# Folding multirotor drone for crop spraying

**Who and why**
- Small farms and spraying contractors buy it from farm dealers' catalogues. They treat wet, steep or small plots that a tractor can't enter.
- One person carries it in a van and refills it at the field's edge.

**Work**
- Carry 10 kg of liquid in an 11 L tank.
- Spray 2 L/min over a 3 m swath, from 1 m above the crop.
- Fly for 7 minutes from a full tank on one battery.
- Total thrust at least twice the full take-off weight.

**Size and mass**
- 17 kg with battery and empty tank.
- Ready to fly: within 2.1 × 2.1 m.
- Folded: within 850 × 850 mm and 700 mm high. Folding needs no tools.

**Handling**
- Filler opening at least 60 mm clear.
- Battery changed without tools.
- Tank comes off without opening the electronics.

**Must fit**
- The dealers' standard battery: 12 cells, 44.4 V, 16 Ah, 175 × 237 × 106 mm (177 × 108 mm over its end caps), 5 kg, with carrying handle and lead.
- Standard quarter-turn farm spray tips.

**Environment**
- Pesticide mist, mud, and a hose-down after work.
- Landings of 3 g on rough ground with a full tank.

**Volume and cost**
- 2,000 a year.
- Works cost about €1,800 with battery.

**The maker**
- A light-metal and plastics workshop. It has no fibre lay-up.
- New moulds and dies must pay back within two years.

## Design

## What the brief asks of each rotor

The target mass is 17 kg, and 27 kg with liquid. With four rotors, hover needs 27 × 9.81 / 4 = 66 N a rotor, and twice the weight needs 132 N. I size the structure for 156 N, which leaves room for a mass overrun. The load cases are:

- thrust, 156 N up at 708 mm from the centre;
- a 3 g landing with a full tank;
- folding and carrying by hand.

## Layout

| Question | Chosen | Alternative | Why it loses |
|---|---|---|---|
| Rotors | four, 876 mm discs | six with the same disc area, 715 mm each | with 30 mm between discs it spans 2 × 745 + 715 = 2,205 mm across corners; two more drives strain the €1,800 |
| Folding | outer arms swing level round the body | arms swing down | each nozzle, 282 mm below its arm, turns inward under the tank, among outlet and hoses |
| Arm lock | hinge with a union nut | hinge pin and side latch | the pin takes 58.7 N m over a 16 mm tongue, a couple of 3.7 kN |
| Battery | on the tank, under the body | on the canopy | its top reaches 686 mm, leaving 14 mm for tray and straps |

Neighbouring rotors stand 1,001 mm apart, so the open spread is about 1,880 mm.

## Arms without carbon fibre

The arms are 40 mm aluminium tubes. The inner wall is 1.2 mm and the outer 1 mm.

- At the root clamp's mouth: 156 N × 552 mm = 86 N m, over a section modulus of 1,378 mm³, gives 62 MPa.
- Where the outer tube leaves its hinge stub: 156 × 285 = 44.5 N m over 1,166 mm³ gives 38 MPa.
- Tip rise: 156 × 552³ / (3 × 69,000 × 25,000) = 5 mm.

Each root clamp is screwed to a plate above and a plate below. The plates' middles lie 60 mm apart, so 90 N m becomes 1.5 kN in each.

## A joint that folds and must not rattle

The M5 pin stands 332 mm out and 24 mm to the arm's left, and guides the fold. In flight an M50 × 2 sleeve draws the outer half's flange against the inner half's nose, with 16 mm of thread engaged. A 45° cone centres the flange, and 2 mm of take-up remains for wear. Whether a hand-tight sleeve keeps the flange shut against 156 × 343 = 53.5 N m isn't shown; its preload must be worked out. Eight turns free the sleeve. It then slides out to 90 mm, and the arm swings 130° to a stop. A snap clip on the inner arm can hold the folded arm's own weight, but not a 3 g knock, which would swing the arm at the carrier. So a 25 mm hook-and-loop strap, 3.2 m long, must be packed with each craft; it isn't in the model yet. It goes round all four folded arms before anyone lifts the craft. They measure at most 2 × (755 + 720) = 2,950 mm round, which leaves 250 mm to overlap. The strap stays behind in flight.

The motor cables pass through the bore. A loose coil in the outer tube holds 70 mm to spare, against an estimated 54 mm drawn by folding.

## Rotor drive

A direct-drive outrunner needs no gearbox in the mist. It is rated at 3 N m, with a 6 N m peak. Two 6001 bearings stand 25.5 mm apart, centre to centre, in a turned tower. Thrust passes from the shaft's head through the inner rings and spacer to the upper bearing, and so to the tower's lip. Magnets and propeller both sit on the cap, so the shaft carries no drive torque.

The blades fold on 12 mm steel bushes. At 4,000 rpm each pulls an estimated 2.7 kN, or 2,700 / (12 × 10) = 22 MPa of bearing pressure in its root. Creep and fatigue of the wet nylon there have still to be worked out, then proved by an overspeed spin test.

## Current

A 3 kW peak draws 3,000 / 44.4 = 68 A an arm, through 90 A connectors. All four draw about 270 A. The main plug carries 300 A for a minute and 160 A continuously. Pulling it isolates the craft.

## Liquid, from filler to fan

The tank hangs between the legs. With a floor 110 mm wide it would hold an estimated 10.7 L, so the floor is 210 mm wide. Each side gains a wedge of about 50 × 33 / 2 × 250 mm, or 0.2 L, which makes 11.1 L.

A loose hose would pour pesticide over the user, so the elbow at the tank's outlet has a hand valve. A quarter turn of its lever shuts off the tank. A 5 L/min, 3.5 bar diaphragm pump feeds one nozzle under each motor. A size 015 tip passes about 0.59 L/min at 3 bar, so four give 2.4 L/min. The nozzles stand 993 mm apart across the flight line. With 110° fans the swath at 1 m is 993 + 2 × 1,000 × tan 55° = 3.85 m.

Pump, radars and flow meter plug into sealed sockets in the belly, so the tank comes off with the body shut.

## Legs

The legs are 20 × 1 mm tubes leaning 20°. The weakest section is the bolt hole at the brace. In a 3 g landing, with skids free to slide, it sees about 26 N m over 194 mm³, or 134 MPa. On rough ground one skid may take it all: 268 MPa, against a yield of about 276. So the legs need a thicker wall.

## Materials and processes at 2,000 a year

| Pieces | Material | Process, and what it asks |
|---|---|---|
| Body plates | aluminium 6061-T6 | laser cut; flat, no tooling |
| Arm, leg and skid tubes | aluminium 6061-T6 | sawn and drilled stock |
| Root clamps, lock sleeves | aluminium 6061-T6 | sawn extrusions, then machined; one constant section |
| Motor clamps | aluminium 6063-T6 | the same |
| Hinge halves, controller boxes, motor bases, propeller hubs, bridges | aluminium A380 | die cast; draft, with stock on turned seats |
| Bearing towers, rotor caps | aluminium 6061-T6 | turned |
| Shafts, blade bushes | stainless steel 303 | turned |
| Shell, leg fittings, clips, blades | PA6-GF30 | injection moulded; draft, cored bosses |
| Canopy | ASA | injection moulded |
| Tank | HDPE | rotationally moulded; generous radii |
| Battery tray | phenolic laminate | routed |

Four or more castings or fittings a craft means 8,000 a year or more, which helps to repay a die; shell and canopy reach only 2,000 each. Payback isn't shown until the tools are costed. Frameless motors, controllers, pump, radars, nozzles and push-in fittings are bought.

## Order of assembly, and service

1. Fit clamps, leg sockets and electronics to the lower plate, then the shell.
2. Fit legs, braces and skids. Hang the dressed tank and connect its hoses.
3. Push each inner arm into its clamp and bolt on the outer arm.
4. Slide on each drive, drawing its cables through the arm. An open slot in the tube's end lets them pass.
5. Plug in, fit the upper plate and close the canopy.
6. Fit the blades, then strap in the battery.

A motor controller is reached by taking off the propeller, the bell, then the motor base with its stator.

## Check against the brief

| Target | Verdict |
|---|---|
| 10 kg of liquid | to be tested in flight; the tank's volume allows it |
| 11 L tank | not shown: an estimated 10.7 + 0.4 = 11.1 L with the wide floor is too close; the inside volume must be taken from the model, and the tank enlarged if it falls short |
| 17 kg dry | missed: the pieces add up to an estimated 19.2 kg; a weight budget must find the 2.2 kg and whatever the changes below add, or the buyer be asked whether a heavier craft will do |
| Thrust twice the weight | to be tested; thrust follows torque, so the 6 N m peak over an estimated 3 N m in hover gives 6 / 3 = 2.0 at the heavier mass, with nothing to spare for heavier motors |
| 7 minutes | to be tested; 80% of 16 Ah at an estimated 90 A gives 8.5 minutes |
| 2 L/min, 3 m swath | to be tested in the rotor wash; 2.4 L/min and 3.85 m on paper |
| 2.1 m square open | met, about 1.88 m |
| 850 × 850 × 700 mm folded | met, about 755 × 720 × 616 mm with the blades folded back |
| Folding without tools | met: sleeve, clip and strap work by hand |
| 60 mm filler | met, 68 mm inside the strainer |
| Battery without tools | met: two straps and a plug |
| Tank off, electronics shut | met: once the battery is off, eight screws, four plugs and two hoses, all outside the body |
| Standard battery and tips | met: 177 × 108 mm on a 204 mm tray with 157 mm up to the belly's plugs; the nozzles have quarter-turn caps |
| 3 g landing | to be tested once the legs are thicker; now 134 MPa on two skids, 268 on one, fittings unproven |
| Mist and hose-down | to be tested by a leak test of the body and a hose-down of drives and open hinges |
| €1,800, tools paid back in two years | not costed; four drives, metal tubes and a rotationally moulded tank serve it, but pieces, labour and tools must be priced before release |

These weak spots remain:

- The overweight craft hovers at the motors' full rated 3 N m, so there is no continuous reserve. One that overheats drops the craft, so motors with a higher continuous rating must be chosen, at some cost in mass, and with enough more peak torque to lift twice the new weight.
- The fold stop works at an estimated 140 MPa against a yield of 160, if someone leans 100 N on the motor. A cracked hinge can shed the arm in flight, so its castings need more section there, worked out for a harder lean and for the pull of the strap round the folded arms.
- The flow meter and tees hang on their hoses. A hose that they pull loose pours pesticide until someone shuts the hand valve, so the meter and tees need holders that take their weight off the hoses.

Open points, not yet in the model that follows:

- motors, hinge castings, thicker legs, carrying strap, and holders for meter and tees: no release without them;
- sums for lock preload, blade roots, tank volume and cost: the same;
- mass: release waits for the budget or the buyer's answer.

design.py (build123d, millimetres) builds the pieces and their assembly, and ends with product, the parts list, where each made piece names the folder of its shop programs. Its other words: bodies: what moves as one, the first standing still; joins: how the copies of a body hold; joints: a tree, each at 0 in the pose drawn; stops: copies that meet at the end of a range; cables: drawn only; order: each copy with the way it comes from, and how far; show: about six seconds of the product at work; carries: the load of its use; yearly: how many are made in a year; spec: the ratings, loads, sizes and flows of such a product; drives: what moves each axis; tools: tool points with their payload; balances: it walks, flies, swims or balances. Part 1 of 4:

FILE: design.py
"""Crop-spraying quadcopter: folding arms, four direct-drive rotors, an 11 L tank and four nozzles. The nose is toward -y."""
import math
from collections import namedtuple
from functools import cache

from build123d import *


Drill = namedtuple("Drill", "at along d depth tap tap_depth lead_in reamed", defaults=(0, 0, 0, False))  # depth of the full diameter
DOWN, UP, SIDES = (0, 0, -1), (0, 0, 1), (1, -1)
FOOT = (Align.CENTER, Align.CENTER, Align.MIN)
HEAD = (Align.CENTER, Align.CENTER, Align.MAX)


def sin(degrees):
    return math.sin(math.radians(degrees))


def cos(degrees):
    return math.cos(math.radians(degrees))


def tan(degrees):
    return math.tan(math.radians(degrees))


def four(x, y):
    return [(x * i, y * j) for j in SIDES for i in SIDES]


# ---------------------------------------------------------------- sizes
DRAFT, LEAD_IN = 1, 0.5
CLEAR = {3: 3.4, 4: 4.5, 5: 5.5, 6: 6.6}
PITCH = {3: 0.5, 4: 0.7, 5: 0.8, 6: 1}
PILOT = {2.9: 2.3, 3.9: 3.1}  # for thread-forming screws

# Arms: x along the arm from the body's centre, y to its left, z from the tube's axis
ARM_Z, ROTOR_X = 500, 708
ARM_ANGLES = (225, 315, 45, 135)  # front left, front right, rear right, rear left
TUBE_D, INNER_WALL, OUTER_WALL, TUBE_SEAT, TUBE_CHAMFER = 40, 1.2, 1, 40.1, 0.4
INNER_X, INNER_LENGTH = 104, 212
PIN_X, PIN_Y, PIN_BORE, FOLD = 332, 24, 5.03, 130
COLLAR_X, COLLAR_R, FLANGE_R = 262, 23.2, 24.4
RIVET_XS, RIVET_D = (277, 307), 3
KNUCKLE_R, TONGUE_H, EAR_H, SPARE_LUG = 6.5, 16, 24.8, (335, -28)
TONGUE_Y, TONGUE_WEB, TONGUE_RIB_T, TONGUE_RIB_END, CORE_DRAFT = 9, 3.5, 3, 412, 3  # the tongue is deep enough to bear the arm on its fold stop
RIB_TIE_Y, RIB_TIE_LENGTH = 11.5, 7
LOCK_D, LOCK_PITCH, LOCK_THREAD, LOCK_TRAVEL = 50, 2, 18, 90  # M50 x 2 on the socket's nose
SLEEVE_X, SLEEVE_LENGTH, SLEEVE_R, SLEEVE_RIBS = 343, 62, 28, 36
JOINT_X, OUTER_X, TONGUE_RIVET_X, TONGUE_END = 365, 373, 383, 423  # in the sleeve and the tube
BUTT_R, SHOULDER_R, CABLE_BORE, BUNG_SEAT = 23.7, 21.5, 30, 2.5
CLIP_X, CLIP_Y, CLIP_REACH, CLIP_SWING, CLIP_T, CLIP_ARM, CLIP_H = 255, 47, 68, 140, 12, 16.4, 42
CLIP_WALL, CLIP_TAPER, CLIP_MOUTH, CLIP_SPRING, CLIP_CORE = 4, 3.5, 18.4, 0.7, 3.2
PINCH_Y, PINCH_H, AERIAL_AT, AERIAL_LENGTH = 27.5, 13, (252, 30), 132
MAST_X, MAST_D, MAST_WALL, MAST_FOOT, MAST_TOP = 196, 14, 1, 29, 90
TIE_X = 524

# Body
PLAN = [(59, -171), (141, -89), (127, 0), (141, 89), (59, 171)]  # right half of the rim
PLAN_R, SHELL_WALL, SHELL_DRAFT, SHELL_TOP = 7, 3, 2, 528
PLATE_T = 2
CLAMP_X, CLAMP_LENGTH, CLAMP_H, CLAMP_R, CLAMP_RAIL, CLAMP_SLIT = 106, 50, 58, 22, 12, 2
CLAMP_LUG, CLAMP_SCREW_Y, CLAMP_SCREW_XS, RAIL_XS = (28.5, 12), 24.5, (118, 144), range(113, 150, 12)
FLOOR_Z, DECK_Z = ARM_Z - CLAMP_H / 2, ARM_Z + CLAMP_H / 2
BELLY_Z, SHELL_H = FLOOR_Z - PLATE_T, SHELL_TOP - FLOOR_Z
WALL_X = sum(PLAN[-1]) * cos(45) - (SHELL_TOP - ARM_Z) * tan(SHELL_DRAFT)  # where an arm leaves the shell
PORT_D, SEAL_D, SEAL_LENGTH, SEAL_RIBS, SEAL_NECK = 45, 54, 19, 36, (-3.8, 0.6)
POSTS, POST_TOP, POST_CORE = four(70, 138) + four(125, 62), 539, 24
SHELL_SCREWS = [*POSTS[:4], (115, 0), (-115, 0)]
GASKET_T, GASKET_FITTED, GASKET_W = 4, 2.6, 4
CANOPY_Z, CANOPY_WALL, CANOPY_LEAN, CANOPY_ARCH, CANOPY_SEAT = SHELL_TOP + GASKET_FITTED, 2, 9, 430, 544.5
ROOF = [(0, 578), (30, 577.7), (56, 576.6), (62, 571.2), (150, 544)]  # half of the section across the crown
CAMERA_Z, CAMERA_W, CAMERA_H, CAMERA_D, LAMP_X, CAMERA_SCREW_X = 518, 100, 29, 30, 34, 22
DECK_HALF, DECK_TAB, HATCH_HALF, HATCH_R = 94, 24, 58, 20
INLETS, GROMMET_D = [(47, 9), (47, -9)], 12  # the battery's cores rise through the floor into the board
BELLY_PORTS, BELLY_PORT_D = [(-92, 8), (-92, -14), (96, -32), (96, -10)], 10.2  # M8 sockets of pump, height radar, forward radar and flow meter
SIDE_PORT_Y, SIDE_PORT_Z = 25, 492
VENT_AT, VENT_HOLE, VENT_D, VENT_T = (0, 0), 16, 25, 0.4  # the sealed body and its barometer breathe through the floor, under the board

# Electronics under the canopy
BOARD_HALF, BOARD_CORNER, BOARD_T, STANDOFF_H, STANDOFFS = 55, 38, 2.4, 12, four(20, 48)
BOARD_Z = FLOOR_Z + STANDOFF_H
BOARD_TOP = BOARD_Z + BOARD_T
XT90_X, XT90_SIZE, XT30_AT, XT30_SIZE = 52, (21, 21, 10), [(-46, 13), (-46, -13)], (5.4, 10.4, 10)
INLET_HOLE, SUPPLY_D, PULSE_D, SUPPLY_Y, SUPPLY_Z, PULSE_Y, XT90_POLE = 5.6, 4.5, 2.5, -1.5, 3, 5.5, 5.45
PILOT_SIZE, TAPE_T = (48, 70, 18), 1
MODULE_SIZE, MODULE_AT, RECEIVER_SIZE, RECEIVER_AT = (52, 36, 13), (0, 108), (44, 32, 13), (0, -108)

# Drive unit: from the rotor's axis at the tube's axis, x outward
MOUNT_FROM, MOUNT_TO, MOUNT_R, MOUNT_TOP, MOUNT_FOOT, MOUNT_PAD = -52, 44, 22.5, 22, -34.5, 37
MOUNT_JAW, MOUNT_SLIT, FOOT_W, FOOT_T, PINCH_Z = 7, 4, 34, 4, -26.3
MOUNT_SLOTS, SLOT_W, SLOT_H, SLOT_Y, MOUNT_DRAINS = (-28, 21), 6, 16, 17.5, (-12, 5)
ROD_X, FOOT_LENGTH = -6, 68
PINCH_XS = (ROD_X - 27, ROD_X, ROD_X + 27)
ROD_SCREWS, FOOT_HOLES = four(16, 12.5), [(x, y) for x in (-29, 0, 29) for y in (13, -13)]
BOX_SCREWS = [(x, y) for x in (-44, 1) for y in (14.5, -14.5)]
CABLE_X, CABLE_D, CABLE_SLOT, LENS_SCREW_X = 20, 24, 16, 38  # the controller's plug passes these cable ways
PHASE_X, PHASE_HOLE, PHASE_PLUG_D, PHASE_Z, PHASE_TOP = -42, 20, 16, 38, 47
BOX_FROM, BOX_TO, BOX_W, BOX_R, BOX_TOP, BOX_WALL, BOX_DRAFT, BOX_GASKET_T = -90, 48, 56, 4, 41.2, 1.8, 2.5, 2
COVER_SCREWS, COVER_PAD = [(-72, 21), (-72, -21), (44, 24), (44, -24)], 6  # the outer two stand clear of the stator
COVER_Z, COVER_TOP, HUMP_TOP, HUMP_WALL, RIB_Y, RIB_Z = 42.8, 45, 53, 2, 18, 35
BEARING = (12, 28, 8)  # 6001
# The lower one slides on a wave washer; the upper one is pressed in, with retaining compound
BEARING_ZS, BEARING_SEATS, WAVE_H = (43.5, 69), (BEARING[1] + 0.02, BEARING[1] - 0.015), 1.4
TOWER_D, TOWER_FLANGE_D, TOWER_FLANGE_TOP, TOWER_TOP, TOWER_SCREWS = 34, 52, 49, 78.5, four(15.2, 15.2)
STATOR_D, STATOR_Z, STATOR_H, STATOR_SLOTS, POLES = 94, 57, 16, 36, 42
RING_D, RING_BORE, RING_Z, RING_TOP = 103, 99.4, 55, 77
CAP_D, CAP_TOP, HUB_BORE, CAP_PILOT_TOP = 104, 87, 18, 90
HUB_TOP, BLADE_X, HUB_R, WASHER_T, ROOT_T, ROOT_R, BRIDGE_T = 93, 36, 15, 1, 10, 16, 5.5
BUSH_D, BUSH_FLANGE, BUSH_SPIGOT, EYE_D, CUSHION_T, CUSHION_FITTED = 12, (15, 1.3), 2.5, 12.2, 3, 2.4
NECK_T, ROOT_RECESS, ROOT_WEB, GATE_WEB = 6, (9, 13.3), 5, 3
BLADE_Z = HUB_TOP + WASHER_T + ROOT_T / 2
BRIDGE_Z = HUB_TOP + 2 * WASHER_T + ROOT_T + CUSHION_FITTED
BLADE_STOP, STOP_Y = 100, 10  # the hub screws' heads stop the blades
HUB_SCREWS = four(BLADE_X - (ROOT_R + 3.5 - STOP_Y * cos(BLADE_STOP)) / sin(BLADE_STOP), STOP_Y)
# Blade stations: distance from the bolt, leading edge, trailing edge, thickness, pitch angle
BLADE = [(17, 15.5, -15.5, 5.6, 0), (34, 16, -22, 6.8, 9), (55, 17.5, -33, 6.4, 16), (80, 19.5, -43, 5.6, 19), (110, 20.5, -45, 5.2, 17), (150, 20, -43, 4.7, 13.5),
         (200, 18, -38, 4.1, 10.7), (260, 15.5, -33, 3.4, 8.5), (320, 13, -27, 2.8, 7), (365, 10, -22, 2.4, 6.3), (390, 8, -19, 2.2, 6), (402, 5, -16, 2, 6)]
BLADE_RISE = 0.004
HANDS = (1, -1, 1, -1)  # 1: anticlockwise from above
HUB_ANGLES = (53, -58, 6, -38)
BLADE_FOLDS = ((95, -89), (87, -97), (-91, 92), (-97, 85))  # from straight
LENS_LENGTH, LENS_R, LENS_RIBS = 22, 19, 10
ROD_D, ROD_WALL, ROD_TOP, ROD_END, HOLDER_LENGTH, INLET_Z, INLET_X = 16, 1.5, -74.5, -210, 60, -70, 11.7
ROD_PITCH, ROD_THREAD, LOCK_RING_H, BARB_THREAD, BARB_SEAL, BARB_SEAL_FITTED = 1, 14, 4, 6, 1, 0.8  # M16 x 1 for the nozzle, M5 for the barb
NOZZLE_CAP_Z, NOZZLE_TIP, VALVE_ANGLES = -252, -282, (-27, 24, 140, 180)
REDUCER_TILT, REDUCER_LENGTH, TAIL_HOSE_R = 22, 30, 25

# Landing gear: along a leg from the skid's axis
LEG_D, LEG_WALL, LEG_SEAT, LEG_LEAN, LEG_Y = 20, 1, 20.1, 20, 66
SKID_X, SKID_LENGTH, FOAM_D, FOAM_LENGTH, PLUG_T = 273, 580, 40, 200, 5
SKID_Z, FOAM_WALL = FOAM_D / 2, (FOAM_D - LEG_D + 0.5) / 2
LEG_SPAN = (BELLY_Z - SKID_Z) / cos(LEG_LEAN)
FITTING_R, BOLT_SEAT = 13.2, 14.3
TEE_RING, TEE_FLOOR, TEE_BOLT, TEE_MOUTH = 34, 14, 32, 46
SOCKET_FLOOR, SOCKET_BOLT, SOCKET_MOUTH, SOCKET_T, SOCKET_SCREWS = 5, 36, 50, 4.4, four(8, 18.5)
BRACE_AT, HANGER_AT, HOLDER_AT = 405, 245, 352
LUG_Z, LUG_T, LUG_X, LUG_SCREW_Y = 238, 4.8, 167, 17
POWER_X, POWER_SIZE, POWER_EAR = 27, (17, 34), (-18.5, 14)

# Tank
TANK_WALL, TANK_R, POCKET_R, RIM_R = 3, 9, 4, 6
BELT_Z, TANK_TOP, TANK_BOTTOM, WELL_Z, WELL_X = 218, 284, 162, 267.5, 107
BELT = [(116, -219), (187, -148), (187, 118)]
TAIL, KEEL = (50, 274, 262), [(105, -100), (105, 50)]  # the wide floor brings the tank to 11 L
NOSE_LEAN, NOSE_TOP, NOTCH_Z = 15, 276, 207
FILLER_Y, FILLER_D, FILLER_BORE = 216, 84, 76
OUTLET_Y, OUTLET_D, OUTLET_BORE = -55, 42, 24
SEAL_T, SEAL_W, SEAL_STRETCH = 3, 6, 0.6
NECK_H, NECK_THREAD, CAP_PITCH, CAP_WALL, CAP_DEPTH, CAP_THREAD, CAP_SEAL = 24, 16.5, 3, 2.4, 19, 16.8, 2.5  # the threads are turned after moulding
INSERT_D, INSERT_FLANGE, INSERT_LENGTH, INSERT_THREAD = 9, 2, 9.5, (2, -7)  # spin-welded bosses
TRAY_W, TRAY_T, TRAY_FRONT, TRAY_REAR, TONGUE_TIP, TRAY_SCREWS = 204, 2.5, -111, 122, -174, four(95, 88)
KNOB_Y, FINGER_Y, FINGER_D = -130, -151, 20
TRAY_Z = WELL_Z + INSERT_FLANGE
BATTERY, BATTERY_FRONT, STRAP_Y, STRAP_W, STRAP_T = (175, 237, 106), -122, 55, 25, 1.5
BRACKET_W, BRACKET_TOP, BRACKET_T, BRACKET_R, BRACKET_CORNER, BRACKET_FOOT, BRACKET_SCREWS = 86, 61, 2, 2, 4, 58, [(x, y) for x in (36.5, -36.5) for y in (8, 47)]
BRACKET_HEM, BRACKET_TONGUE = 1, 56
BRACKET_SLOT, BRACKET_SLOTS = (25, 4), [(36.5, 27.5), (-36.5, 27.5)]
SHELF_Z, RADAR_SIZE, RADAR_UP, RADAR_POST, RADAR_POSTS = NOTCH_Z - 4.5, (60, 58, 8), 26, 8, four(22, 24)
RADAR_SCREWS = [(x, RADAR_UP + y) for x, y in RADAR_POSTS]
HEIGHT_RADAR, HEIGHT_RADAR_Y = (66, 52, 26), -196
PUMP_AT, PUMP_SCREWS = 95, four(31, 20)  # up the tank's rear slope from the keel
G14 = (13.16, 1.337)  # G1/4 port


# ---------------------------------------------------------------- sketches and places
def outline(points, plane=Plane.XY, radius=0):
    """A polygon on a plane, facing along its normal, with rounded corners."""
    turning = sum(a[0] * b[1] - b[0] * a[1] for a, b in zip(points, [*points[1:], points[0]]))
    face = Face(Wire.make_polygon([(x, y, 0) for x, y in (points if turning > 0 else points[::-1])]))
    return plane * (face.fillet_2d(radius, face.vertices()) if radius else face)


def oblong(x0, x1, y0, y1, plane=Plane.XY, radius=0):
    return outline([(x0, y0), (x1, y0), (x1, y1), (x0, y1)], plane, radius)


def mirrored(half):
    """A right half, completed about x = 0."""
    return [*half, *((-x, y) for x, y in half[::-1] if x)]


def doubled(half):
    """An upper half, completed about y = 0."""
    return [*half, *((x, -y) for x, y in half[::-1] if y)]


def upright(profile):
    """A section of (radius, z), to be turned about Z."""
    return outline(profile, Plane.XZ)


def drawn_in(corners, inset):
    """A polygon's corners, with every side moved inward by inset."""
    hand = math.copysign(90, sum(a[0] * b[1] - b[0] * a[1] for a, b in zip(corners, [*corners[1:], corners[0]])))
    points = []
    for before, corner, after in zip([corners[-1], *corners], corners, [*corners[1:], corners[0]]):
        a, b = ((Vector(q) - Vector(p)).normalized().rotate(Axis.Z, hand) for p, q in ((before, corner), (corner, after)))
        points.append(tuple(Vector(corner) + (a + b) * inset / (1 + a.dot(b)))[:2])
    return points


def drafted(corners, plane, heights, angle=DRAFT):
    """Sections of a polygon that narrows away from its plane, for a ruled loft."""
    return [outline(drawn_in(corners, abs(height) * tan(angle)), plane.offset(height)) for height in heights]


def plan(inset, z):
    """The body's outline, drawn in by inset."""
    return outline(drawn_in(mirrored(PLAN), inset), Plane.XY.offset(z), max(PLAN_R - inset, 2))


def facing(point, way, x_dir=None):
    """A place whose z points along way."""
    return Plane(point, x_dir=x_dir, z_dir=way).location


def spot(place, *point):
    return tuple((place * Pos(*point)).position)


def heading(place, *way):
    return tuple((place * Pos(*way)).position - place.position)


def tapped(at, along, d, depth):
    return Drill(at, along, d - PITCH[d], depth + 2 * PITCH[d], d, depth)


def drill_body(hole):
    r = hole.d / 2
    thread = [(hole.tap / 2, -1), (hole.tap / 2, hole.tap_depth), (r, hole.tap_depth)] if hole.tap else [(r, -1)]
    if hole.lead_in:
        thread = [(r + hole.lead_in, -1), (r + hole.lead_in, 0), (r, hole.lead_in)]
    return facing(hole.at, hole.along) * Solid.revolve(upright([(0, -1), *thread, (r, hole.depth), (0, hole.depth + r / tan(59))]), 360, Axis.Z)


def drilled(blank, holes):
    with BuildPart() as part:
        add(blank)
        if holes:
            add([drill_body(hole) for hole in holes], mode=Mode.SUBTRACT)
    return part.part


def across(x, z, reach, d):
    """A hole right through along Y."""
    return Drill((x, reach, z), (0, -1, 0), d, 2 * reach + 1)


def bolt_boss(x, z, radius=5.5, reach=BOLT_SEAT):
    """Section and axis of a boss that stands out to both sides along Y."""
    top = radius - reach * tan(3)
    return outline([(x, -reach), (x + top, -reach), (x + radius, 0), (x + top, reach), (x, reach)], Plane.XY.offset(z)), Axis((x, 0, z), (0, 1, 0))


def core_pins(x, y, d, reach):
    """Section and axis of two drafted pins along Z that meet on the parting."""
    return outline(doubled([(x, reach), (x + d / 2 + reach * tan(DRAFT), reach), (x + d / 2, 0)]), Plane.XZ.offset(-y)), Axis((x, y, 0), UP)


ARMS = [Pos(0, 0, ARM_Z) * Rot(0, 0, angle) for angle in ARM_ANGLES]
MOTORS = [arm * Pos(ROTOR_X, 0, 0) for arm in ARMS]
ROTORS = [Pos(motor.position) * Rot(0, 0, angle) for motor, angle in zip(MOTORS, HUB_ANGLES)]
PIVOTS = [rotor * Rot(0, 0, end) * Pos(BLADE_X, 0, 0) * Rot(0, 0, fold) for rotor, folds in zip(ROTORS, BLADE_FOLDS) for end, fold in zip((0, 180), folds)]
CLAMP_HOLES = [spot(arm, x, 0, 0)[:2] for arm in ARMS for x in RAIL_XS]
SKIDS = [Rot(0, 0, turn) * Pos(SKID_X, 0, SKID_Z) * Rot(0, -LEG_LEAN, 0) for turn in (0, 180)]  # z up the legs, x outward
LEGS = [skid * Pos(0, -side * LEG_Y, 0) for skid in SKIDS for side in SIDES]
SOCKETS = [leg * Pos(0, 0, LEG_SPAN) * Rot(0, LEG_LEAN, 0) for leg in LEGS]
LUGS = [Rot(0, 0, turn) * Pos(LUG_X, -side * LEG_Y + y, LUG_Z) for turn in (0, 180) for side in SIDES for y in (LUG_SCREW_Y, -LUG_SCREW_Y)]
CAMERA = facing((0, PLAN[0][1] + (SHELL_TOP - CAMERA_Z) * tan(SHELL_DRAFT), CAMERA_Z), (0, -cos(SHELL_DRAFT), -sin(SHELL_DRAFT)), (1, 0, 0))
WAIST = math.degrees(math.atan2(PLAN[1][0] - PLAN[2][0], -PLAN[1][1]))
SIDE_PORTS = [Rot(0, 0, turn) * Pos(*PLAN[2], SIDE_PORT_Z) * Rot(0, 0, WAIST) * Pos((SIDE_PORT_Z - SHELL_TOP) * tan(SHELL_DRAFT), -SIDE_PORT_Y, 0) * Rot(0, 90 + SHELL_DRAFT, 0)
              for turn in (180, 0)]
NOSE = facing((0, BELT[0][1], BELT_Z), (0, -cos(NOSE_LEAN), sin(NOSE_LEAN)), (1, 0, 0))
BRACKET = NOSE * Pos(0, 0, INSERT_FLANGE)
REAR_SLOPE = math.degrees(math.atan2(TAIL[2] - TANK_BOTTOM, TAIL[1] - KEEL[1][1]))
PUMP_SEAT = Pos(0, KEEL[1][1], TANK_BOTTOM) * Rot(REAR_SLOPE, 0, 0) * Pos(0, PUMP_AT, 0) * Rot(0, 180, 0)  # y up the slope
PUMP = PUMP_SEAT * Pos(0, 0, INSERT_FLANGE)
INSERTS = [*(Pos(x, y, WELL_Z) for x, y in TRAY_SCREWS), *(lug * Pos(0, 0, -INSERT_FLANGE) for lug in LUGS), *(NOSE * Pos(x, y) for x, y in BRACKET_SCREWS),
           *(PUMP_SEAT * Pos(x, y) for x, y in PUMP_SCREWS)]


# ---------------------------------------------------------------- body
def roof(drop):
    """The canopy's section across the crown, down to the axis that it is arched about."""
    foot = ROOF[0][1] - CANOPY_ARCH
    return outline(mirrored([*((x - drop / 3 * (30 < x < 100), z - drop) for x, z in ROOF), (ROOF[-1][0], foot)][::-1]), Plane.XZ), Axis((0, 0, foot), (1, 0, 0))


@cache
def canopy_body(wall):
    """The canopy's outside, or with a wall the room under it."""
    rise, inset = ROOF[0][1] - CANOPY_Z, SHELL_WALL * bool(wall)
    with BuildPart() as part:
        loft([plan(inset, CANOPY_Z), plan(inset + rise * tan(CANOPY_LEAN), CANOPY_Z + rise + 1)])
        revolve(*roof(wall), mode=Mode.INTERSECT)
    return part.part


@cache
def make_canopy():
    with BuildPart() as part:
        with Locations(*((x, y, POST_TOP) for x, y in POSTS)):
            Cone(4.2, 4.8, 12, align=FOOT)
        add(canopy_body(CANOPY_WALL), mode=Mode.INTERSECT)
        add(canopy_body(0) - canopy_body(CANOPY_WALL))
        with Locations(*((x, y, POST_TOP) for x, y in POSTS)):
            Cone(CLEAR[3] / 2, CLEAR[3] / 2 + 0.1, CANOPY_SEAT - POST_TOP, align=FOOT, mode=Mode.SUBTRACT)
        with Locations(*((x, y, CANOPY_SEAT) for x, y in POSTS)):
            Cone(3, 3.5, 8, align=FOOT, mode=Mode.SUBTRACT)
    return part.part


@cache
def make_canopy_gasket():  # self-adhesive closed-cell foam
    with BuildPart() as part:
        extrude(plan(0, 0), GASKET_T)
        extrude(plan(GASKET_W, 0), GASKET_T, mode=Mode.SUBTRACT)
    return part.part


SHELL_FOOT, SHELL_BOSSES = SHELL_H * tan(SHELL_DRAFT), POSTS + SHELL_SCREWS[4:]
SHELL_HOLES = [*(Drill(spot(CAMERA, x, 0, 0), heading(CAMERA, 0, 0, -1), d, SHELL_WALL + 1) for x, d in ((CAMERA_SCREW_X, CLEAR[3]), (-CAMERA_SCREW_X, CLEAR[3]), (0, 6))),
               *(Drill(spot(port, 0, 0, 0), heading(port, *DOWN), GROMMET_D, SHELL_WALL + 1) for port in SIDE_PORTS)]


@cache
def shell_body(wall):
    with BuildPart() as part:
        loft([plan(wall + SHELL_FOOT, FLOOR_Z), plan(wall, SHELL_TOP)])
    return part.part


@cache
def shell_moulding():
    with BuildPart() as part:
        for x, y in SHELL_BOSSES:  # a rib ties each boss to the nearest wall
            way = (math.copysign(1, x), math.copysign(1, y) * (abs(y) > abs(x)), 0)
            extrude(oblong(0, 20, -1.4, 1.4, Plane((x, y, FLOOR_Z), x_dir=way, z_dir=UP)), (SHELL_H if (x, y) in POSTS else POST_CORE) - 4, taper=0.6)
        add(shell_body(SHELL_WALL / 2), mode=Mode.INTERSECT)
        add(shell_body(0) - shell_body(SHELL_WALL))
        with Locations(*((x, y, FLOOR_Z) for x, y in POSTS)):
            Cone(3.45, 2.8, POST_TOP - FLOOR_Z, align=FOOT)
        with Locations(*((x, y, FLOOR_Z) for x, y in SHELL_BOSSES)):
            Cone(4, 3.7, POST_CORE - 2, align=FOOT)
            Cone(PILOT[3.9] / 2 + 0.05, PILOT[3.9] / 2 - 0.15, POST_CORE, align=FOOT, mode=Mode.SUBTRACT)
        with Locations(*((x, y, POST_TOP) for x, y in POSTS)):
            Cone(PILOT[2.9] / 2 - 0.08, PILOT[2.9] / 2 + 0.04, 12, align=HEAD, mode=Mode.SUBTRACT)
        with Locations(*(arm * facing((WALL_X, 0, 0), (1, 0, 0)) for arm in ARMS)):
            Cylinder(PORT_D / 2, 12, mode=Mode.SUBTRACT)
    return part.part


@cache
def make_shell():
    return drilled(shell_moulding(), SHELL_HOLES)


@cache
def make_root_seal():
    """A ribbed boot along z; its neck sits in the shell's port."""
    grip, neck, r, bead, (back, face) = TUBE_D / 2 - 0.8, PORT_D / 2, SEAL_D / 2, -5.6, SEAL_NECK
    with BuildPart() as part:
        revolve(upright([(grip, bead), (neck, bead), (neck + 1.2, back), (neck, back), (neck, face), (r, face), (r - 0.3, SEAL_LENGTH - 2), (r - 2.3, SEAL_LENGTH),
                         (grip + 2, SEAL_LENGTH), (grip, SEAL_LENGTH - 4)]), Axis.Z)
        flute = loft([oblong(r - 1, r + 1, -0.9, 0.9, Plane.XY.offset(2.5)), oblong(r - 1.4, r + 1, -1.2, 1.2, Plane.XY.offset(SEAL_LENGTH))], mode=Mode.PRIVATE)
        with PolarLocations(0, SEAL_RIBS, start_angle=180 / SEAL_RIBS):
            add(flute, mode=Mode.SUBTRACT)
    return part.part


CLINCH_HOLE = 5.4
LOWER_HOLES = {CLEAR[4]: [*CLAMP_HOLES, *SHELL_SCREWS], CLINCH_HOLE: [spot(socket, x, y, 0)[:2] for socket in SOCKETS for x, y in SOCKET_SCREWS], CLEAR[3]: STANDOFFS,
               GROMMET_D: INLETS, BELLY_PORT_D: BELLY_PORTS, VENT_HOLE: [VENT_AT]}
UPPER_HOLES = {CLEAR[4]: CLAMP_HOLES}


def plate(face, holes, thickness=PLATE_T):
    with BuildPart() as part:
        extrude(face, thickness)
        for d, places in holes.items():
            with Locations(*places):
                Cylinder(d / 2, thickness, align=FOOT, mode=Mode.SUBTRACT)
    return part.part


@cache
def make_lower_plate():
    return plate(plan(SHELL_FOOT - 0.5, 0), LOWER_HOLES)


@cache
def make_upper_plate():
    """A square frame that holds the four root clamps apart against the arms' lift."""
    with BuildSketch() as frame:
        Rectangle(2 * DECK_HALF, 2 * DECK_HALF)
        for angle in ARM_ANGLES[:2]:
            Rectangle(2 * (CLAMP_X + CLAMP_LENGTH), DECK_TAB, rotation=angle)
        fillet(frame.vertices(), 5)
        RectangleRounded(2 * HATCH_HALF, 2 * HATCH_HALF, HATCH_R, mode=Mode.SUBTRACT)
    return plate(frame.face(), UPPER_HOLES)


RAIL_DEPTH = (CLAMP_H - TUBE_D) / 2
ROOT_CLAMP_HOLES = [*(Drill((x, CLAMP_SCREW_Y, CLAMP_LUG[1]), DOWN, CLEAR[4], CLAMP_LUG[1] - 0.5) for x in CLAMP_SCREW_XS),
                    *(tapped((x, CLAMP_SCREW_Y, -CLAMP_SLIT / 2), DOWN, 4, CLAMP_LUG[1] + 0.5) for x in CLAMP_SCREW_XS),
                    *(tapped((x, 0, side * CLAMP_H / 2), (0, 0, -side), 4, RAIL_DEPTH + 1.5) for x in RAIL_XS for side in SIDES)]


@cache
def clamp_section():
    """The extrusion, across (y, z): a ring with a rail for each plate, and a lug that is slit later."""
    with BuildSketch() as section:
        Circle(CLAMP_R)
        Rectangle(CLAMP_RAIL, CLAMP_H)
        Rectangle(CLAMP_LUG[0], 2 * CLAMP_LUG[1], align=(Align.MIN, Align.CENTER))
        fillet(section.vertices(), 1)
        Circle(TUBE_SEAT / 2 - 0.3, mode=Mode.SUBTRACT)
    return section.face()


@cache
def make_root_clamp():
    """One block takes the arm's moment into both plates as shear."""
    start, end, r = CLAMP_X, CLAMP_X + CLAMP_LENGTH, TUBE_SEAT / 2
    with BuildPart() as part:
        extrude(Plane.YZ.offset(start) * clamp_section(), CLAMP_LENGTH, (1, 0, 0))
        revolve(outline([(start, 0), (start, r), (end - LEAD_IN, r), (end, r + LEAD_IN), (end, 0)]), Axis.X, mode=Mode.SUBTRACT)
        extrude(oblong(start, end, 0, CLAMP_LUG[0]), CLAMP_SLIT / 2, both=True, mode=Mode.SUBTRACT)
    return drilled(part.part, ROOT_CLAMP_HOLES)


BOARD_OUTLINE = mirrored([(BOARD_CORNER, -BOARD_HALF), (BOARD_HALF, -BOARD_CORNER), (BOARD_HALF, BOARD_CORNER), (BOARD_CORNER, BOARD_HALF)])
XT90_PINS = [[spot(arm, XT90_X - 2, y, 0)[:2] for y in (XT90_POLE, -XT90_POLE)] for arm in ARMS]


@cache
def make_distribution_board():
    with BuildPart() as part:
        extrude(outline(BOARD_OUTLINE), BOARD_T)
        with Locations(*STANDOFFS):
            Hole(1.6)
        with Locations(*INLETS):
            Hole(INLET_HOLE / 2)
        with Locations(*(pin for pins in XT90_PINS for pin in pins)):
            Hole(1.9)
        with Locations(*((x, y + side * 2.5) for x, y in XT30_AT for side in SIDES)):
            Hole(0.9)
    return part.part


# ---------------------------------------------------------------- arms
def tube(d, wall, length, holes=(), lead_in=0):
    with BuildPart() as part:
        with BuildSketch():
            Circle(d / 2)
            Circle(d / 2 - wall, mode=Mode.SUBTRACT)
        extrude(amount=length)
        if lead_in:
            chamfer(part.edges().filter_by(GeomType.CIRCLE).group_by(SortBy.RADIUS)[-1], lead_in)
    return drilled(part.part, holes)


def along_arm(x):
    """The place of a tube that starts at x: its z outward, its x to the arm's left, its y up."""
    return facing((x, 0, 0), (1, 0, 0), (0, 1, 0))


RIVET_WAYS = [(0, 1), (1, 0), (-1, 0)]


def rivet_holes(x):
    """Round a tube, x from its end."""
    return [Drill((y * TUBE_D / 2, z * TUBE_D / 2, x), (-y, -z, 0), RIVET_D + 0.1, 3) for y, z in RIVET_WAYS]


# A screw through the root clamp, the rivets and the lens screws keep each rotor's axis upright.
INNER_TUBE_HOLES = [*(hole for x in RIVET_XS for hole in rivet_holes(x - INNER_X)), Drill((0, -TUBE_D / 2, RAIL_XS[0] - INNER_X), (0, 1, 0), 4.1, 3)]
OUTER_LENGTH, CABLE_SLOT_AT = ROTOR_X + MOUNT_TO - OUTER_X, ROTOR_X + CABLE_X - CABLE_SLOT / 2 - OUTER_X
OUTER_TUBE_HOLES = [*rivet_holes(TONGUE_RIVET_X - OUTER_X), Drill((TUBE_D / 2, 0, ROTOR_X + LENS_SCREW_X - OUTER_X), (-1, 0, 0), 3.1, TUBE_D + 1)]


@cache
def make_inner_tube():
    return tube(TUBE_D, INNER_WALL, INNER_LENGTH, INNER_TUBE_HOLES, TUBE_CHAMFER)


@cache
def make_outer_tube():
    with BuildPart() as part:
        add(tube(TUBE_D, OUTER_WALL, OUTER_LENGTH, OUTER_TUBE_HOLES, TUBE_CHAMFER))
        with BuildSketch(Plane.XZ):  # an open slot lets the drive slide on with its cables
            SlotCenterPoint((0, OUTER_LENGTH), (0, CABLE_SLOT_AT), CABLE_SLOT)
        extrude(amount=-TUBE_D, mode=Mode.SUBTRACT)
    return part.part


# Both halves of the hinge have their origin on the arm's axis, abreast of the pin.
SOCKET_FROM, SOCKET_TO, NOSE_FROM, NOSE_TO = COLLAR_X - PIN_X, INNER_X + INNER_LENGTH - PIN_X, SLEEVE_X - PIN_X, JOINT_X - PIN_X
STUB_FROM, STUB_TO, STUB_R, STUB_BORE = OUTER_X - PIN_X, TONGUE_END - PIN_X, TUBE_D / 2 - OUTER_WALL - 0.1, 33.2
LUG_X0, STOCK = SPARE_LUG[0] - PIN_X, 0.4
SEAT_RELIEF, SEAT_RELIEF_R = (RIVET_XS[0] + 4 - PIN_X, RIVET_XS[1] - 4 - PIN_X), 21.4  # the tube bears on two lands
NOSE_PROFILE = [(NOSE_TO, LOCK_D / 2 - 1.2), (NOSE_TO - 1.2, LOCK_D / 2), (NOSE_FROM + 1, LOCK_D / 2)]
EAR_POCKETS = [[(-11, 21), (-6.5, 21), (-6.5, 31.5), (-10.5, 32.5)], [(-11, 13), (-4, 13), (-4, 17.5), (-11, 19)], [(-2, 13), (6.5, 13), (6.5, 19), (-2, 17.5)]]
HINGE_SOCKET_HOLES = [*(Drill((x - PIN_X, y * COLLAR_R, z * COLLAR_R), (0, -y, -z), RIVET_D + 0.1, 5) for x in RIVET_XS for y, z in RIVET_WAYS),
                      Drill((0, PIN_Y, EAR_H), DOWN, PIN_BORE, 2 * EAR_H + 2, reamed=True), tapped((LUG_X0, SPARE_LUG[1], 15), DOWN, 3, 9)]


def seat_core(mouth, floor):
    """Section of the drafted core that leaves stock in a tube's seat."""
    return outline([(mouth, 0), (mouth, TUBE_D / 2 - 0.2), (floor, TUBE_D / 2 - 0.2 - abs(floor - mouth) * tan(0.6)), (floor, 0)])


def fold_stop(reach):
    """A point of the line on which the folded tongue lies."""
    back = PIN_Y - BUTT_R - 0.03
    return reach * cos(FOLD) + back * sin(FOLD), PIN_Y + reach * sin(FOLD) - back * cos(FOLD)


@cache
def hinge_socket_casting():
    slot, back, end, web = TONGUE_H / 2 + 0.1, -KNUCKLE_R - 0.3, NOSE_TO + STOCK, SOCKET_TO + BUNG_SEAT
    near, far = fold_stop(12.6), fold_stop(14.5)
    with BuildPart() as part:
        extrude(outline([(-13, 0), (-12.2, far[1]), far, near, (4, PIN_Y + 7.5), (8.2, PIN_Y + 3), (9, 0)]), EAR_H, both=True)
        comb = [(0, EAR_H), (40, EAR_H - 0.4)]
        for z in (19.8, 13):
            comb += [(40, z + 1.7), (0, z + 1.2), (0, z - 1.2), (40, z - 1.7)]
        extrude(outline(doubled([*comb, (40, 0)]), Plane.YZ), 20, both=True, mode=Mode.INTERSECT)
        revolve(outline([(SOCKET_FROM, 0), (SOCKET_FROM, COLLAR_R - 0.5), (SOCKET_FROM + 0.5, COLLAR_R), (-9, COLLAR_R), (-6, FLANGE_R),
                         (NOSE_FROM, FLANGE_R), (NOSE_FROM + 1, LOCK_D / 2), (NOSE_FROM + 2, LOCK_D / 2 + STOCK), (end, LOCK_D / 2 + STOCK), (end, 0)]), Axis.X)
        extrude(oblong(LUG_X0 - 3.3, LUG_X0 + 3.3, -15.4, 15.4, Plane.XZ, 1.5), 4.5 - SPARE_LUG[1], taper=0.8)
        with Locations(*((sum(RIVET_XS) / 2 - PIN_X, 0, side * (COLLAR_R - 0.5)) for side in SIDES)):
            Cylinder(4.5, 2.6)
        revolve(seat_core(SOCKET_FROM, SOCKET_TO), Axis.X, mode=Mode.SUBTRACT)
        revolve(outline([(SOCKET_TO, 0), (SOCKET_TO, CABLE_BORE / 2), (web, CABLE_BORE / 2 + 0.1), (web, 20), (web + 5, 21.2), (end, 21.7), (end, 0)]), Axis.X, mode=Mode.SUBTRACT)
        extrude(oblong(back, end + 1, -slot, slot, Plane((0, 15, 0), x_dir=(1, 0, 0), z_dir=(0, 1, 0))), 25, taper=-0.6, mode=Mode.SUBTRACT)
        for pocket in EAR_POCKETS:
            for side in SIDES:
                loft(drafted(pocket, Plane.XY.offset(side * EAR_H), (0, -2 * side), 10), mode=Mode.SUBTRACT)
    return part.part


@cache
def make_hinge_socket():
    r, (start, end) = TUBE_SEAT / 2, SEAT_RELIEF
    with BuildPart() as part:
        add(hinge_socket_casting())
        revolve(outline([(SOCKET_FROM, 0), (SOCKET_FROM, r + LEAD_IN), (SOCKET_FROM + LEAD_IN, r), (start, r), (start, SEAT_RELIEF_R), (end, SEAT_RELIEF_R), (end, r),
                         (SOCKET_TO, r), (SOCKET_TO, 0)]), Axis.X, mode=Mode.SUBTRACT)
        revolve(outline([(NOSE_TO, 0), *NOSE_PROFILE, (NOSE_FROM + 1, SLEEVE_R), (NOSE_TO + 1, SLEEVE_R), (NOSE_TO + 1, 0)]), Axis.X, mode=Mode.SUBTRACT)
    return drilled(part.part, HINGE_SOCKET_HOLES)


HINGE_TONGUE_HOLES = [Drill((0, PIN_Y, TONGUE_H / 2), DOWN, PIN_BORE, TONGUE_H + 2, reamed=True),
                      *(Drill((TONGUE_RIVET_X - PIN_X, y * STUB_R, z * STUB_R), (0, -y, -z), RIVET_D + 0.1, 4) for y, z in RIVET_WAYS)]
SHOULDER_FROM = STUB_FROM - (BUTT_R - SHOULDER_R)  # a cone of 45 degrees
TONGUE_POCKETS = [[(3.5, 19), (10.5, 13), (19.5, 13), (19.5, 19)], [(23, 13), (32.5, 13), (32.5, 19), (23, 19)]]
STUB_PROFILE = [(STUB_TO, STUB_R - LEAD_IN), (STUB_TO - LEAD_IN, STUB_R), (STUB_FROM, STUB_R), (STUB_FROM, SHOULDER_R), (SHOULDER_FROM, BUTT_R)]


@cache
def stub_core():
    """It leaves the tongue a root across the flange, and two tied ribs that lead its bending into the stub, one on each side of a rivet."""
    r, edge, root, end = STUB_BORE / 2, TONGUE_H / 2, NOSE_TO + TONGUE_WEB, TONGUE_RIB_END - PIN_X
    with BuildPart() as core:
        revolve(outline([(NOSE_TO, 0), (NOSE_TO, r), (STUB_TO, r + (STUB_TO - NOSE_TO) * tan(0.7)), (STUB_TO, 0)]), Axis.X)
        extrude(oblong(TONGUE_Y - 1, BUTT_R, -r, r, Plane.YZ.offset(NOSE_TO)), TONGUE_WEB, taper=CORE_DRAFT, mode=Mode.SUBTRACT)
        for side in SIDES:
            loft([oblong(y, BUTT_R, side * (edge - TONGUE_RIB_T + lean), side * (edge - lean), Plane.YZ.offset(x))
                  for x, y, lean in ((root, TONGUE_Y, 0), (end, r, (end - root) * tan(0.7)))], mode=Mode.SUBTRACT)
        with BuildSketch(Plane.YZ.offset(root)), Locations((RIB_TIE_Y, 0)):
            Rectangle(TONGUE_RIB_T, TONGUE_H - TONGUE_RIB_T)
        extrude(amount=RIB_TIE_LENGTH, taper=CORE_DRAFT, mode=Mode.SUBTRACT)
    return core.part


@cache
def hinge_tongue_casting():
    with BuildPart() as part:
        extrude(outline([(-1, PIN_Y - 6.4), (9, TONGUE_Y), (NOSE_TO + 1, TONGUE_Y), (NOSE_TO + 1, BUTT_R + 1), (0, BUTT_R + 1)]), TONGUE_H / 2, both=True, taper=DRAFT)
        revolve(oblong(-5, STUB_FROM, 0, BUTT_R), Axis.X, mode=Mode.INTERSECT)
        revolve(outline([(0, -TONGUE_H / 2), (KNUCKLE_R - 0.15, -TONGUE_H / 2), (KNUCKLE_R, 0), (KNUCKLE_R - 0.15, TONGUE_H / 2), (0, TONGUE_H / 2)], Plane.XZ.offset(-PIN_Y)),
                Axis((0, PIN_Y, 0), UP))
        revolve(outline([(NOSE_TO, 0), (NOSE_TO, BUTT_R), (SHOULDER_FROM + STOCK, BUTT_R), (STUB_FROM + STOCK, SHOULDER_R), (STUB_FROM + 2 * STOCK, STUB_R + STOCK),
                         (STUB_TO, STUB_R + STOCK), (STUB_TO, 0)]), Axis.X)
        add(stub_core(), mode=Mode.SUBTRACT)
        revolve(*core_pins(0, PIN_Y, 4.3, TONGUE_H / 2), mode=Mode.SUBTRACT)
        for pocket in TONGUE_POCKETS:
            for side in SIDES:
                extrude(outline(pocket, Plane.XY.offset(side * TONGUE_WEB / 2), 1), side * TONGUE_H / 2, taper=-CORE_DRAFT, mode=Mode.SUBTRACT)
    return part.part


@cache
def make_hinge_tongue():
    """Its flange butts on the socket's nose, and its stub is bonded and riveted into the outer tube."""
    with BuildPart() as part:
        add(hinge_tongue_casting())
        revolve(outline([*STUB_PROFILE, (SHOULDER_FROM, SLEEVE_R), (STUB_TO, SLEEVE_R)]), Axis.X, mode=Mode.SUBTRACT)
    return drilled(part.part, HINGE_TONGUE_HOLES)


# Along the sleeve from its mouth; it can go on by TAKE_UP, for scatter and wear
TAKE_UP = 2
SLEEVE_THREAD, SLEEVE_SEAT = NOSE_TO - LOCK_THREAD + TAKE_UP - NOSE_FROM, SHOULDER_FROM - NOSE_FROM
SLEEVE_WAIST, SLEEVE_RELIEF, SLEEVE_RELIEF_R, SLEEVE_LIP = SHOULDER_R + 0.1, (34, 52), 23.6, TUBE_D / 2 + 0.2
O_RING, O_RING_AT, O_RING_GROOVE = 2, 57.5, (21.7, 2.6)  # O-ring 40 x 2
SLEEVE_OUTSIDE = [(23.9, SLEEVE_LENGTH), (24.9, SLEEVE_LENGTH - 1), (25.2, 54), (SLEEVE_R, 40)]
SLEEVE_MOUTH = [(LOCK_D / 2 + 0.2 + LEAD_IN, 0), (LOCK_D / 2 + 0.2, LEAD_IN), (LOCK_D / 2 + 0.2, SLEEVE_THREAD)]
SLEEVE_CONE = [(BUTT_R, SLEEVE_SEAT), (SLEEVE_WAIST, SLEEVE_SEAT + BUTT_R - SLEEVE_WAIST)]


@cache
def sleeve_section():
    """The fluted extrusion."""
    with BuildSketch() as section:
        Circle(SLEEVE_R)
        with PolarLocations(SLEEVE_R + 0.5, SLEEVE_RIBS):
            Circle(1.5, mode=Mode.SUBTRACT)
        Circle(SLEEVE_LIP - 0.7, mode=Mode.SUBTRACT)
    return section.face()


@cache
def make_lock_sleeve():
    """A union nut: it screws onto the socket, and its cone centres the tongue's flange and draws it against the socket's nose.
    An O-ring drags on the tube, so that the sleeve neither runs loose nor slides from where it is parked."""
    groove, width = O_RING_GROOVE
    with BuildPart() as part:
        extrude(sleeve_section(), SLEEVE_LENGTH)
        revolve(upright([*SLEEVE_OUTSIDE, (SLEEVE_R + 1, SLEEVE_OUTSIDE[-1][1]), (SLEEVE_R + 1, SLEEVE_LENGTH)]), Axis.Z, mode=Mode.SUBTRACT)
        revolve(upright([(0, 0), *SLEEVE_MOUTH, (LOCK_D / 2, SLEEVE_THREAD), (LOCK_D / 2, SLEEVE_SEAT), *SLEEVE_CONE, (SLEEVE_WAIST, SLEEVE_RELIEF[0]),
                         *((SLEEVE_RELIEF_R, z) for z in SLEEVE_RELIEF), (SLEEVE_LIP, SLEEVE_RELIEF[1]), (SLEEVE_LIP, SLEEVE_LENGTH), (0, SLEEVE_LENGTH)]), Axis.Z,
                mode=Mode.SUBTRACT)
        with Locations((0, 0, O_RING_AT)):
            Cylinder(groove, width, mode=Mode.SUBTRACT)
    return part.part


CLIP_COLLAR_FROM, CLIP_COLLAR_TO, SLIT = -26, COLLAR_X - CLIP_X - 0.5, 2
CLIP_COLLAR_HOLES = [Drill((0, CLIP_Y, CLIP_ARM / 2), DOWN, 4.2, CLIP_ARM + 1), Drill((0, -PINCH_Y, PINCH_H / 2), DOWN, CLEAR[3], PINCH_H + 1)]
AERIAL_BOSS = (AERIAL_AT[0] - CLIP_X, AERIAL_AT[1])


def cheek_gap(side):
    """The room between the arm's two cheeks, on one side of their web and of its boss for the aerial's screw."""
    x, y = AERIAL_BOSS
    edge = [(60, -20), (2.5, -20), (2.5, -3.5), (3.9, -1.5), (3.9, 1.5), (2.5, 3.5), (2.5, 7), (0, 8), (0, 50), (60, 50)]
    with BuildPart() as part:
        extrude(outline([(x, 4.4), (x + side * 60, 5.2), (x + side * 60, -5.2), (x, -4.4)], Plane.XZ), 100, both=True)
        extrude(outline([(x + side * u, y + v) for u, v in edge]), 10, both=True, mode=Mode.INTERSECT)
    return part.part

@cache
def clip_collar_moulding():
    """A slit collar; two shoulders on its arm stop the jaw."""
    def flank(reach):
        return -reach * cos(CLIP_SWING) + CLIP_T / 2 * sin(CLIP_SWING), CLIP_Y + reach * sin(CLIP_SWING) + CLIP_T / 2 * cos(CLIP_SWING)

    with BuildPart() as part:
        arm = [(-12, 18), (5, 18), (5, 26), (12.5, CLIP_Y - 5), flank(11), flank(1), (0, CLIP_Y - CLIP_T / 2), (-11, CLIP_Y - CLIP_T / 2), (-9, 30)]
        loft(drafted(arm, Plane.XY, (-CLIP_ARM / 2, 0, CLIP_ARM / 2)), ruled=True)
        revolve(outline([(0, -CLIP_ARM / 2), (6.2, -CLIP_ARM / 2), (6.4, 0), (6.2, CLIP_ARM / 2), (0, CLIP_ARM / 2)], Plane.XZ.offset(-CLIP_Y)), Axis((0, CLIP_Y, 0), UP))
        add([cheek_gap(side) for side in SIDES], mode=Mode.SUBTRACT)
        revolve(outline([(CLIP_COLLAR_FROM, 0), (CLIP_COLLAR_FROM, 22), (-8, 22), (-7, COLLAR_R), (CLIP_COLLAR_TO, COLLAR_R), (CLIP_COLLAR_TO, 0)]), Axis.X)
        extrude(oblong(-5, 5, -PINCH_Y - 4.5, -18, radius=3), PINCH_H / 2, both=True, taper=DRAFT)
        revolve(oblong(CLIP_COLLAR_FROM, CLIP_COLLAR_TO, 0, TUBE_SEAT / 2), Axis.X, mode=Mode.SUBTRACT)
        extrude(outline(doubled([(-15, SLIT / 2), (-40, SLIT / 2 + 0.3)]), Plane.YZ), 30, both=True, mode=Mode.SUBTRACT)
        revolve(*core_pins(*AERIAL_BOSS, CLEAR[3], CLIP_ARM / 2), mode=Mode.SUBTRACT)
    return part.part


@cache
def make_clip_collar():
    return drilled(clip_collar_moulding(), CLIP_COLLAR_HOLES)


CLIP_JAW_HOLES = [Drill((0, 0, CLIP_H / 2), DOWN, 4.2, CLIP_H + 1)]


@cache
def clip_jaw_moulding():
    """A fork on the pivot, with room for a wave washer, and a C whose tapered fingers spring over the folded arm's tube."""
    half, boss = CLIP_T / 2, 4.4
    flank = [(half - 0.2, CLIP_H / 2), (-10, CLIP_H / 2), (-15, 19.3), (-24, 14), (-29, 12.2), (-35, 11.5), (-42, 12.2), (-49, 16)]
    with BuildPart() as part:
        loft(drafted(doubled(flank), Plane.XZ, (-half, 0, half)), ruled=True)
        extrude(oblong(-100, half, -half, half, radius=half - 1), CLIP_H, both=True, mode=Mode.INTERSECT)
        for x, r, draft, mode in ((CLIP_TAPER - CLIP_REACH, TUBE_D / 2 + CLIP_WALL, -0.2, Mode.ADD), (-CLIP_REACH, TUBE_D / 2, 0.1, Mode.SUBTRACT)):
            revolve(outline([(x, -half), (x + r + draft, -half), (x + r, 0), (x + r + draft, half), (x, half)]), Axis((x, 0, 0), (0, 1, 0)), mode=mode)
        mouth = doubled([(-CLIP_REACH - x, CLIP_MOUTH + flare) for x, flare in ((4, 0), (8.6, 0), (15.6, 4), (34, 4))])
        loft(drafted(mouth, Plane.XZ, (-half, 0, half), -DRAFT), ruled=True, mode=Mode.SUBTRACT)
        extrude(oblong(-7, 10, -CLIP_ARM / 2, CLIP_ARM / 2 + CLIP_SPRING, Plane.XZ), half, both=True, taper=-0.6, mode=Mode.SUBTRACT)
        for way in SIDES:
            lip = [(-CLIP_REACH - x, way * (CLIP_MOUTH + z)) for x, z in ((5.5, 1.6), (8.7, 0.2), (14.5, 3.5), (13.5, 5.4), (9, 3.6), (5.5, 3.6))]
            loft(drafted(lip, Plane.XZ, (-half, 0, half)), ruled=True)
            extrude(oblong(-8.5, 10, way * 12, way * 17.8, Plane.XZ), half, both=True, taper=-0.6, mode=Mode.SUBTRACT)
            with Locations((0, 0, way * 15)):
                Cylinder(boss, 7)
            for pocket in ([(-10, 1), (-42.6, 1), (-43.1, 4.5), (-10, 4.5)], [(-10.8, 6.5), (-44, 6.5), (-50.2, 13.8), (-55.6, 18.4), (-54.7, 19.7), (-48.6, 15),
                           (-41, 9.8), (-35, 9.3), (-28.5, 10), (-23, 12), (-10.8, 18.4)]):
                for side in SIDES:
                    loft(drafted([(x, way * z) for x, z in pocket], Plane.XZ.offset(side * half), (0, side * (1.1 - half)), 2), mode=Mode.SUBTRACT)
        revolve(*core_pins(0, 0, CLIP_CORE, CLIP_H / 2), mode=Mode.SUBTRACT)
    return part.part


@cache
def make_clip_jaw():
    return drilled(clip_jaw_moulding(), CLIP_JAW_HOLES)


MAST_RING, MAST_MOUTH = 18, 48
MAST_FOOT_HOLES = [Drill((0, 0, MAST_MOUTH), DOWN, MAST_D + 0.1, MAST_MOUTH - MAST_FOOT, lead_in=LEAD_IN), across(0, -PINCH_Y, PINCH_H / 2, CLEAR[3])]


def socket_core(d, mouth, floor, through=None, ledge=1.4):
    """Section of the drafted core in a socket along Z that is drilled to d; a thinner end may run on through its floor."""
    r, way = d / 2 - 0.3, math.copysign(1, floor - mouth)
    end = r - abs(floor - mouth) * tan(0.7)
    tip = [(1.5, floor + way * r / 2.6), (0, floor + way * r / 2.6)] if through is None else [(end - ledge, floor + way * 0.6), (end - ledge - 0.4, through), (0, through)]
    return upright([(0, mouth), (r, mouth), (end, floor), *tip])


@cache
def mast_foot_moulding():
    with BuildPart() as part:
        revolve(oblong(-MAST_RING / 2, MAST_RING / 2, 0, COLLAR_R), Axis.X)
        revolve(upright([(0, 15), (8.6, 15), (8.6, 24), (10, 27), (10, MAST_MOUTH), (0, MAST_MOUTH)]), Axis.Z)
        extrude(oblong(-5, 5, -PINCH_Y - 4.5, -18, Plane.XZ, 3), PINCH_H / 2, both=True, taper=DRAFT)
        revolve(oblong(-MAST_RING / 2, MAST_RING / 2, 0, TUBE_SEAT / 2), Axis.X, mode=Mode.SUBTRACT)
        revolve(socket_core(MAST_D, MAST_MOUTH, MAST_FOOT, 15), Axis.Z, mode=Mode.SUBTRACT)
        extrude(outline(mirrored([(SLIT / 2, -15), (SLIT / 2 + 0.3, -40)]), Plane.YZ), 20, both=True, mode=Mode.SUBTRACT)
    return part.part


@cache
def make_mast_foot():
    return drilled(mast_foot_moulding(), MAST_FOOT_HOLES)


@cache
def make_mast():
    return tube(MAST_D, MAST_WALL, MAST_TOP - MAST_FOOT)


# ---------------------------------------------------------------- drive unit
MOUNT_HOLES = [Drill((CABLE_X, 0, MOUNT_TOP), DOWN, CABLE_D, 7),
               *(Drill((x, side * MOUNT_R, 0), (0, -side, 0), CLEAR[3], 5) for x in MOUNT_DRAINS for side in SIDES),
               *(tapped((LENS_SCREW_X, side * MOUNT_R, 0), (0, -side, 0), 3, 4.5) for side in SIDES),  # these screws pin the tube and the lens
               *(tapped((x, y, MOUNT_TOP), DOWN, 4, 7.5) for x, y in BOX_SCREWS),
               *(Drill((ROD_X + x, y, MOUNT_FOOT), UP, CLEAR[3], FOOT_T + 1) for x, y in FOOT_HOLES),
               *(Drill((x, MOUNT_JAW, PINCH_Z), (0, -1, 0), CLEAR[3], MOUNT_JAW - 1) for x in PINCH_XS),
               *(tapped((x, -MOUNT_SLIT / 2, PINCH_Z), (0, -1, 0), 3, MOUNT_JAW) for x in PINCH_XS),
               *(tapped((ROD_X + x, y, MOUNT_FOOT), UP, 3, FOOT_T + 1) for x, y in ROD_SCREWS)]


@cache
def mount_section():
    """The extrusion: a ring with a pad on top and two feet below, across (y, z)."""
    with BuildSketch() as section:
        Circle(MOUNT_R)
        add(outline(mirrored([(FOOT_W / 2, MOUNT_FOOT), (FOOT_W / 2, MOUNT_FOOT + FOOT_T), (MOUNT_JAW, MOUNT_FOOT + FOOT_T), (MOUNT_JAW, -10), (MOUNT_PAD / 2, 5),
                              (MOUNT_PAD / 2, MOUNT_TOP)]), radius=0.6))
        add(oblong(-30, 30, MOUNT_TOP, 30), mode=Mode.SUBTRACT)
        Circle(TUBE_SEAT / 2, mode=Mode.SUBTRACT)
    return section.face()


@cache
def make_motor_clamp():
    with BuildPart() as part:
        extrude(Plane.YZ.offset(MOUNT_FROM) * mount_section(), MOUNT_TO - MOUNT_FROM, (1, 0, 0))
        for side, end in zip(SIDES, (MOUNT_TO, MOUNT_FROM)):
            extrude(oblong(ROD_X + side * FOOT_LENGTH / 2, end, -FOOT_W, FOOT_W, Plane.XY.offset(MOUNT_FOOT)), -MOUNT_R - MOUNT_FOOT, mode=Mode.SUBTRACT)
        extrude(oblong(MOUNT_FROM, MOUNT_TO, -MOUNT_SLIT / 2, MOUNT_SLIT / 2), MOUNT_FOOT, mode=Mode.SUBTRACT)
        with Locations(along_arm(MOUNT_FROM)):
            Cone(TUBE_SEAT / 2 + LEAD_IN, TUBE_SEAT / 2 - LEAD_IN, 2 * LEAD_IN, align=FOOT, mode=Mode.SUBTRACT)
        for side in SIDES:
            with BuildSketch(Plane((0, side * SLOT_Y, 0), x_dir=(1, 0, 0), z_dir=(0, side, 0))):
                with Locations(*((x, 0) for x in MOUNT_SLOTS)):
                    SlotCenterToCenter(SLOT_H, SLOT_W, rotation=90)
            extrude(amount=10, mode=Mode.SUBTRACT)
    return drilled(part.part, MOUNT_HOLES)


def box_plan(inset, z):
    return oblong(BOX_FROM + inset, BOX_TO - inset, inset - BOX_W / 2, BOX_W / 2 - inset, Plane.XY.offset(z), BOX_R - inset)


BOX_FLOOR = MOUNT_TOP + BOX_WALL
BOX_HOLES = [tapped((x, y, BOX_TOP), DOWN, 3, 7) for x, y in COVER_SCREWS]


@cache
def box_room():
    with BuildPart() as part:
        loft([box_plan(BOX_WALL + (BOX_TOP - BOX_FLOOR) * tan(BOX_DRAFT), BOX_FLOOR), box_plan(BOX_WALL, BOX_TOP)])
        for x, y in COVER_SCREWS[:2]:
            boss = oblong(x - 4, x + 4, y - math.copysign(4, y), 2 * y, Plane.XY.offset(BOX_FLOOR), 3.5)
            extrude(boss, BOX_TOP - BOX_FLOOR, taper=1.5, mode=Mode.SUBTRACT)
        with Locations(*((x, y, BOX_FLOOR) for x, y in COVER_SCREWS[2:])):
            Cone(5.7, 5.2, BOX_TOP - BOX_FLOOR, align=FOOT, mode=Mode.SUBTRACT)
    return part.part


@cache
def box_casting():
    with BuildPart() as part:
        loft([box_plan((BOX_TOP - MOUNT_TOP) * tan(BOX_DRAFT), MOUNT_TOP), box_plan(0, BOX_TOP)])
        add(box_room(), mode=Mode.SUBTRACT)
        for places, d in ((BOX_SCREWS, CLEAR[4]), ([(CABLE_X, 0)], CABLE_D)):
            with Locations(*((x, y, MOUNT_TOP) for x, y in places)):
                Cone(d / 2, d / 2 + 0.15, BOX_FLOOR - MOUNT_TOP, align=FOOT, mode=Mode.SUBTRACT)
    return part.part


@cache
def make_controller_box():
    return drilled(box_casting(), BOX_HOLES)


@cache
def make_box_gasket():
    (x, y), edge, gap = COVER_SCREWS[2], BOX_W / 2, COVER_PAD / 2 + 0.3
    with BuildPart() as part:
        extrude(outline(doubled([(BOX_FROM, edge - 2), (BOX_FROM + 2, edge), (x - gap, edge), (x - gap, y - 1.6), (x - 1.6, y - gap), (BOX_TO, y - gap)]), radius=1), BOX_GASKET_T)
        extrude(outline(doubled([(-86.8, 24.8), (-78.5, 24.8), (-78.5, 14.5), (-65.5, 14.5), (-65.5, 24.8), (37.5, 24.8), (37.5, 21), (41, 17.5), (44.8, 17.5)]), radius=1),
                BOX_GASKET_T, mode=Mode.SUBTRACT)
        with Locations(*COVER_SCREWS[:2]):
            Hole(gap)
    return part.part


BASE_BOSS, TOWER_PILOT, WAVE_Z = COVER_TOP - 8, 32, BEARING_ZS[0] - WAVE_H
BASE_HOLES = [tapped((x, y, COVER_TOP), DOWN, 4, COVER_TOP - RIB_Z + 1.5) for x, y in TOWER_SCREWS]


@cache
def hump(wall):
    """The raised room over the controller's capacitors."""
    with BuildPart() as part:
        loft([oblong(BOX_FROM + 2 + wall, -57 - wall, wall - 17.5, 17.5 - wall, Plane.XY.offset(COVER_Z if wall else COVER_TOP), 2),
              oblong(BOX_FROM + 5 + wall, -59 - wall, wall - 14.5, 14.5 - wall, Plane.XY.offset(HUMP_TOP - wall), 2)])
    return part.part
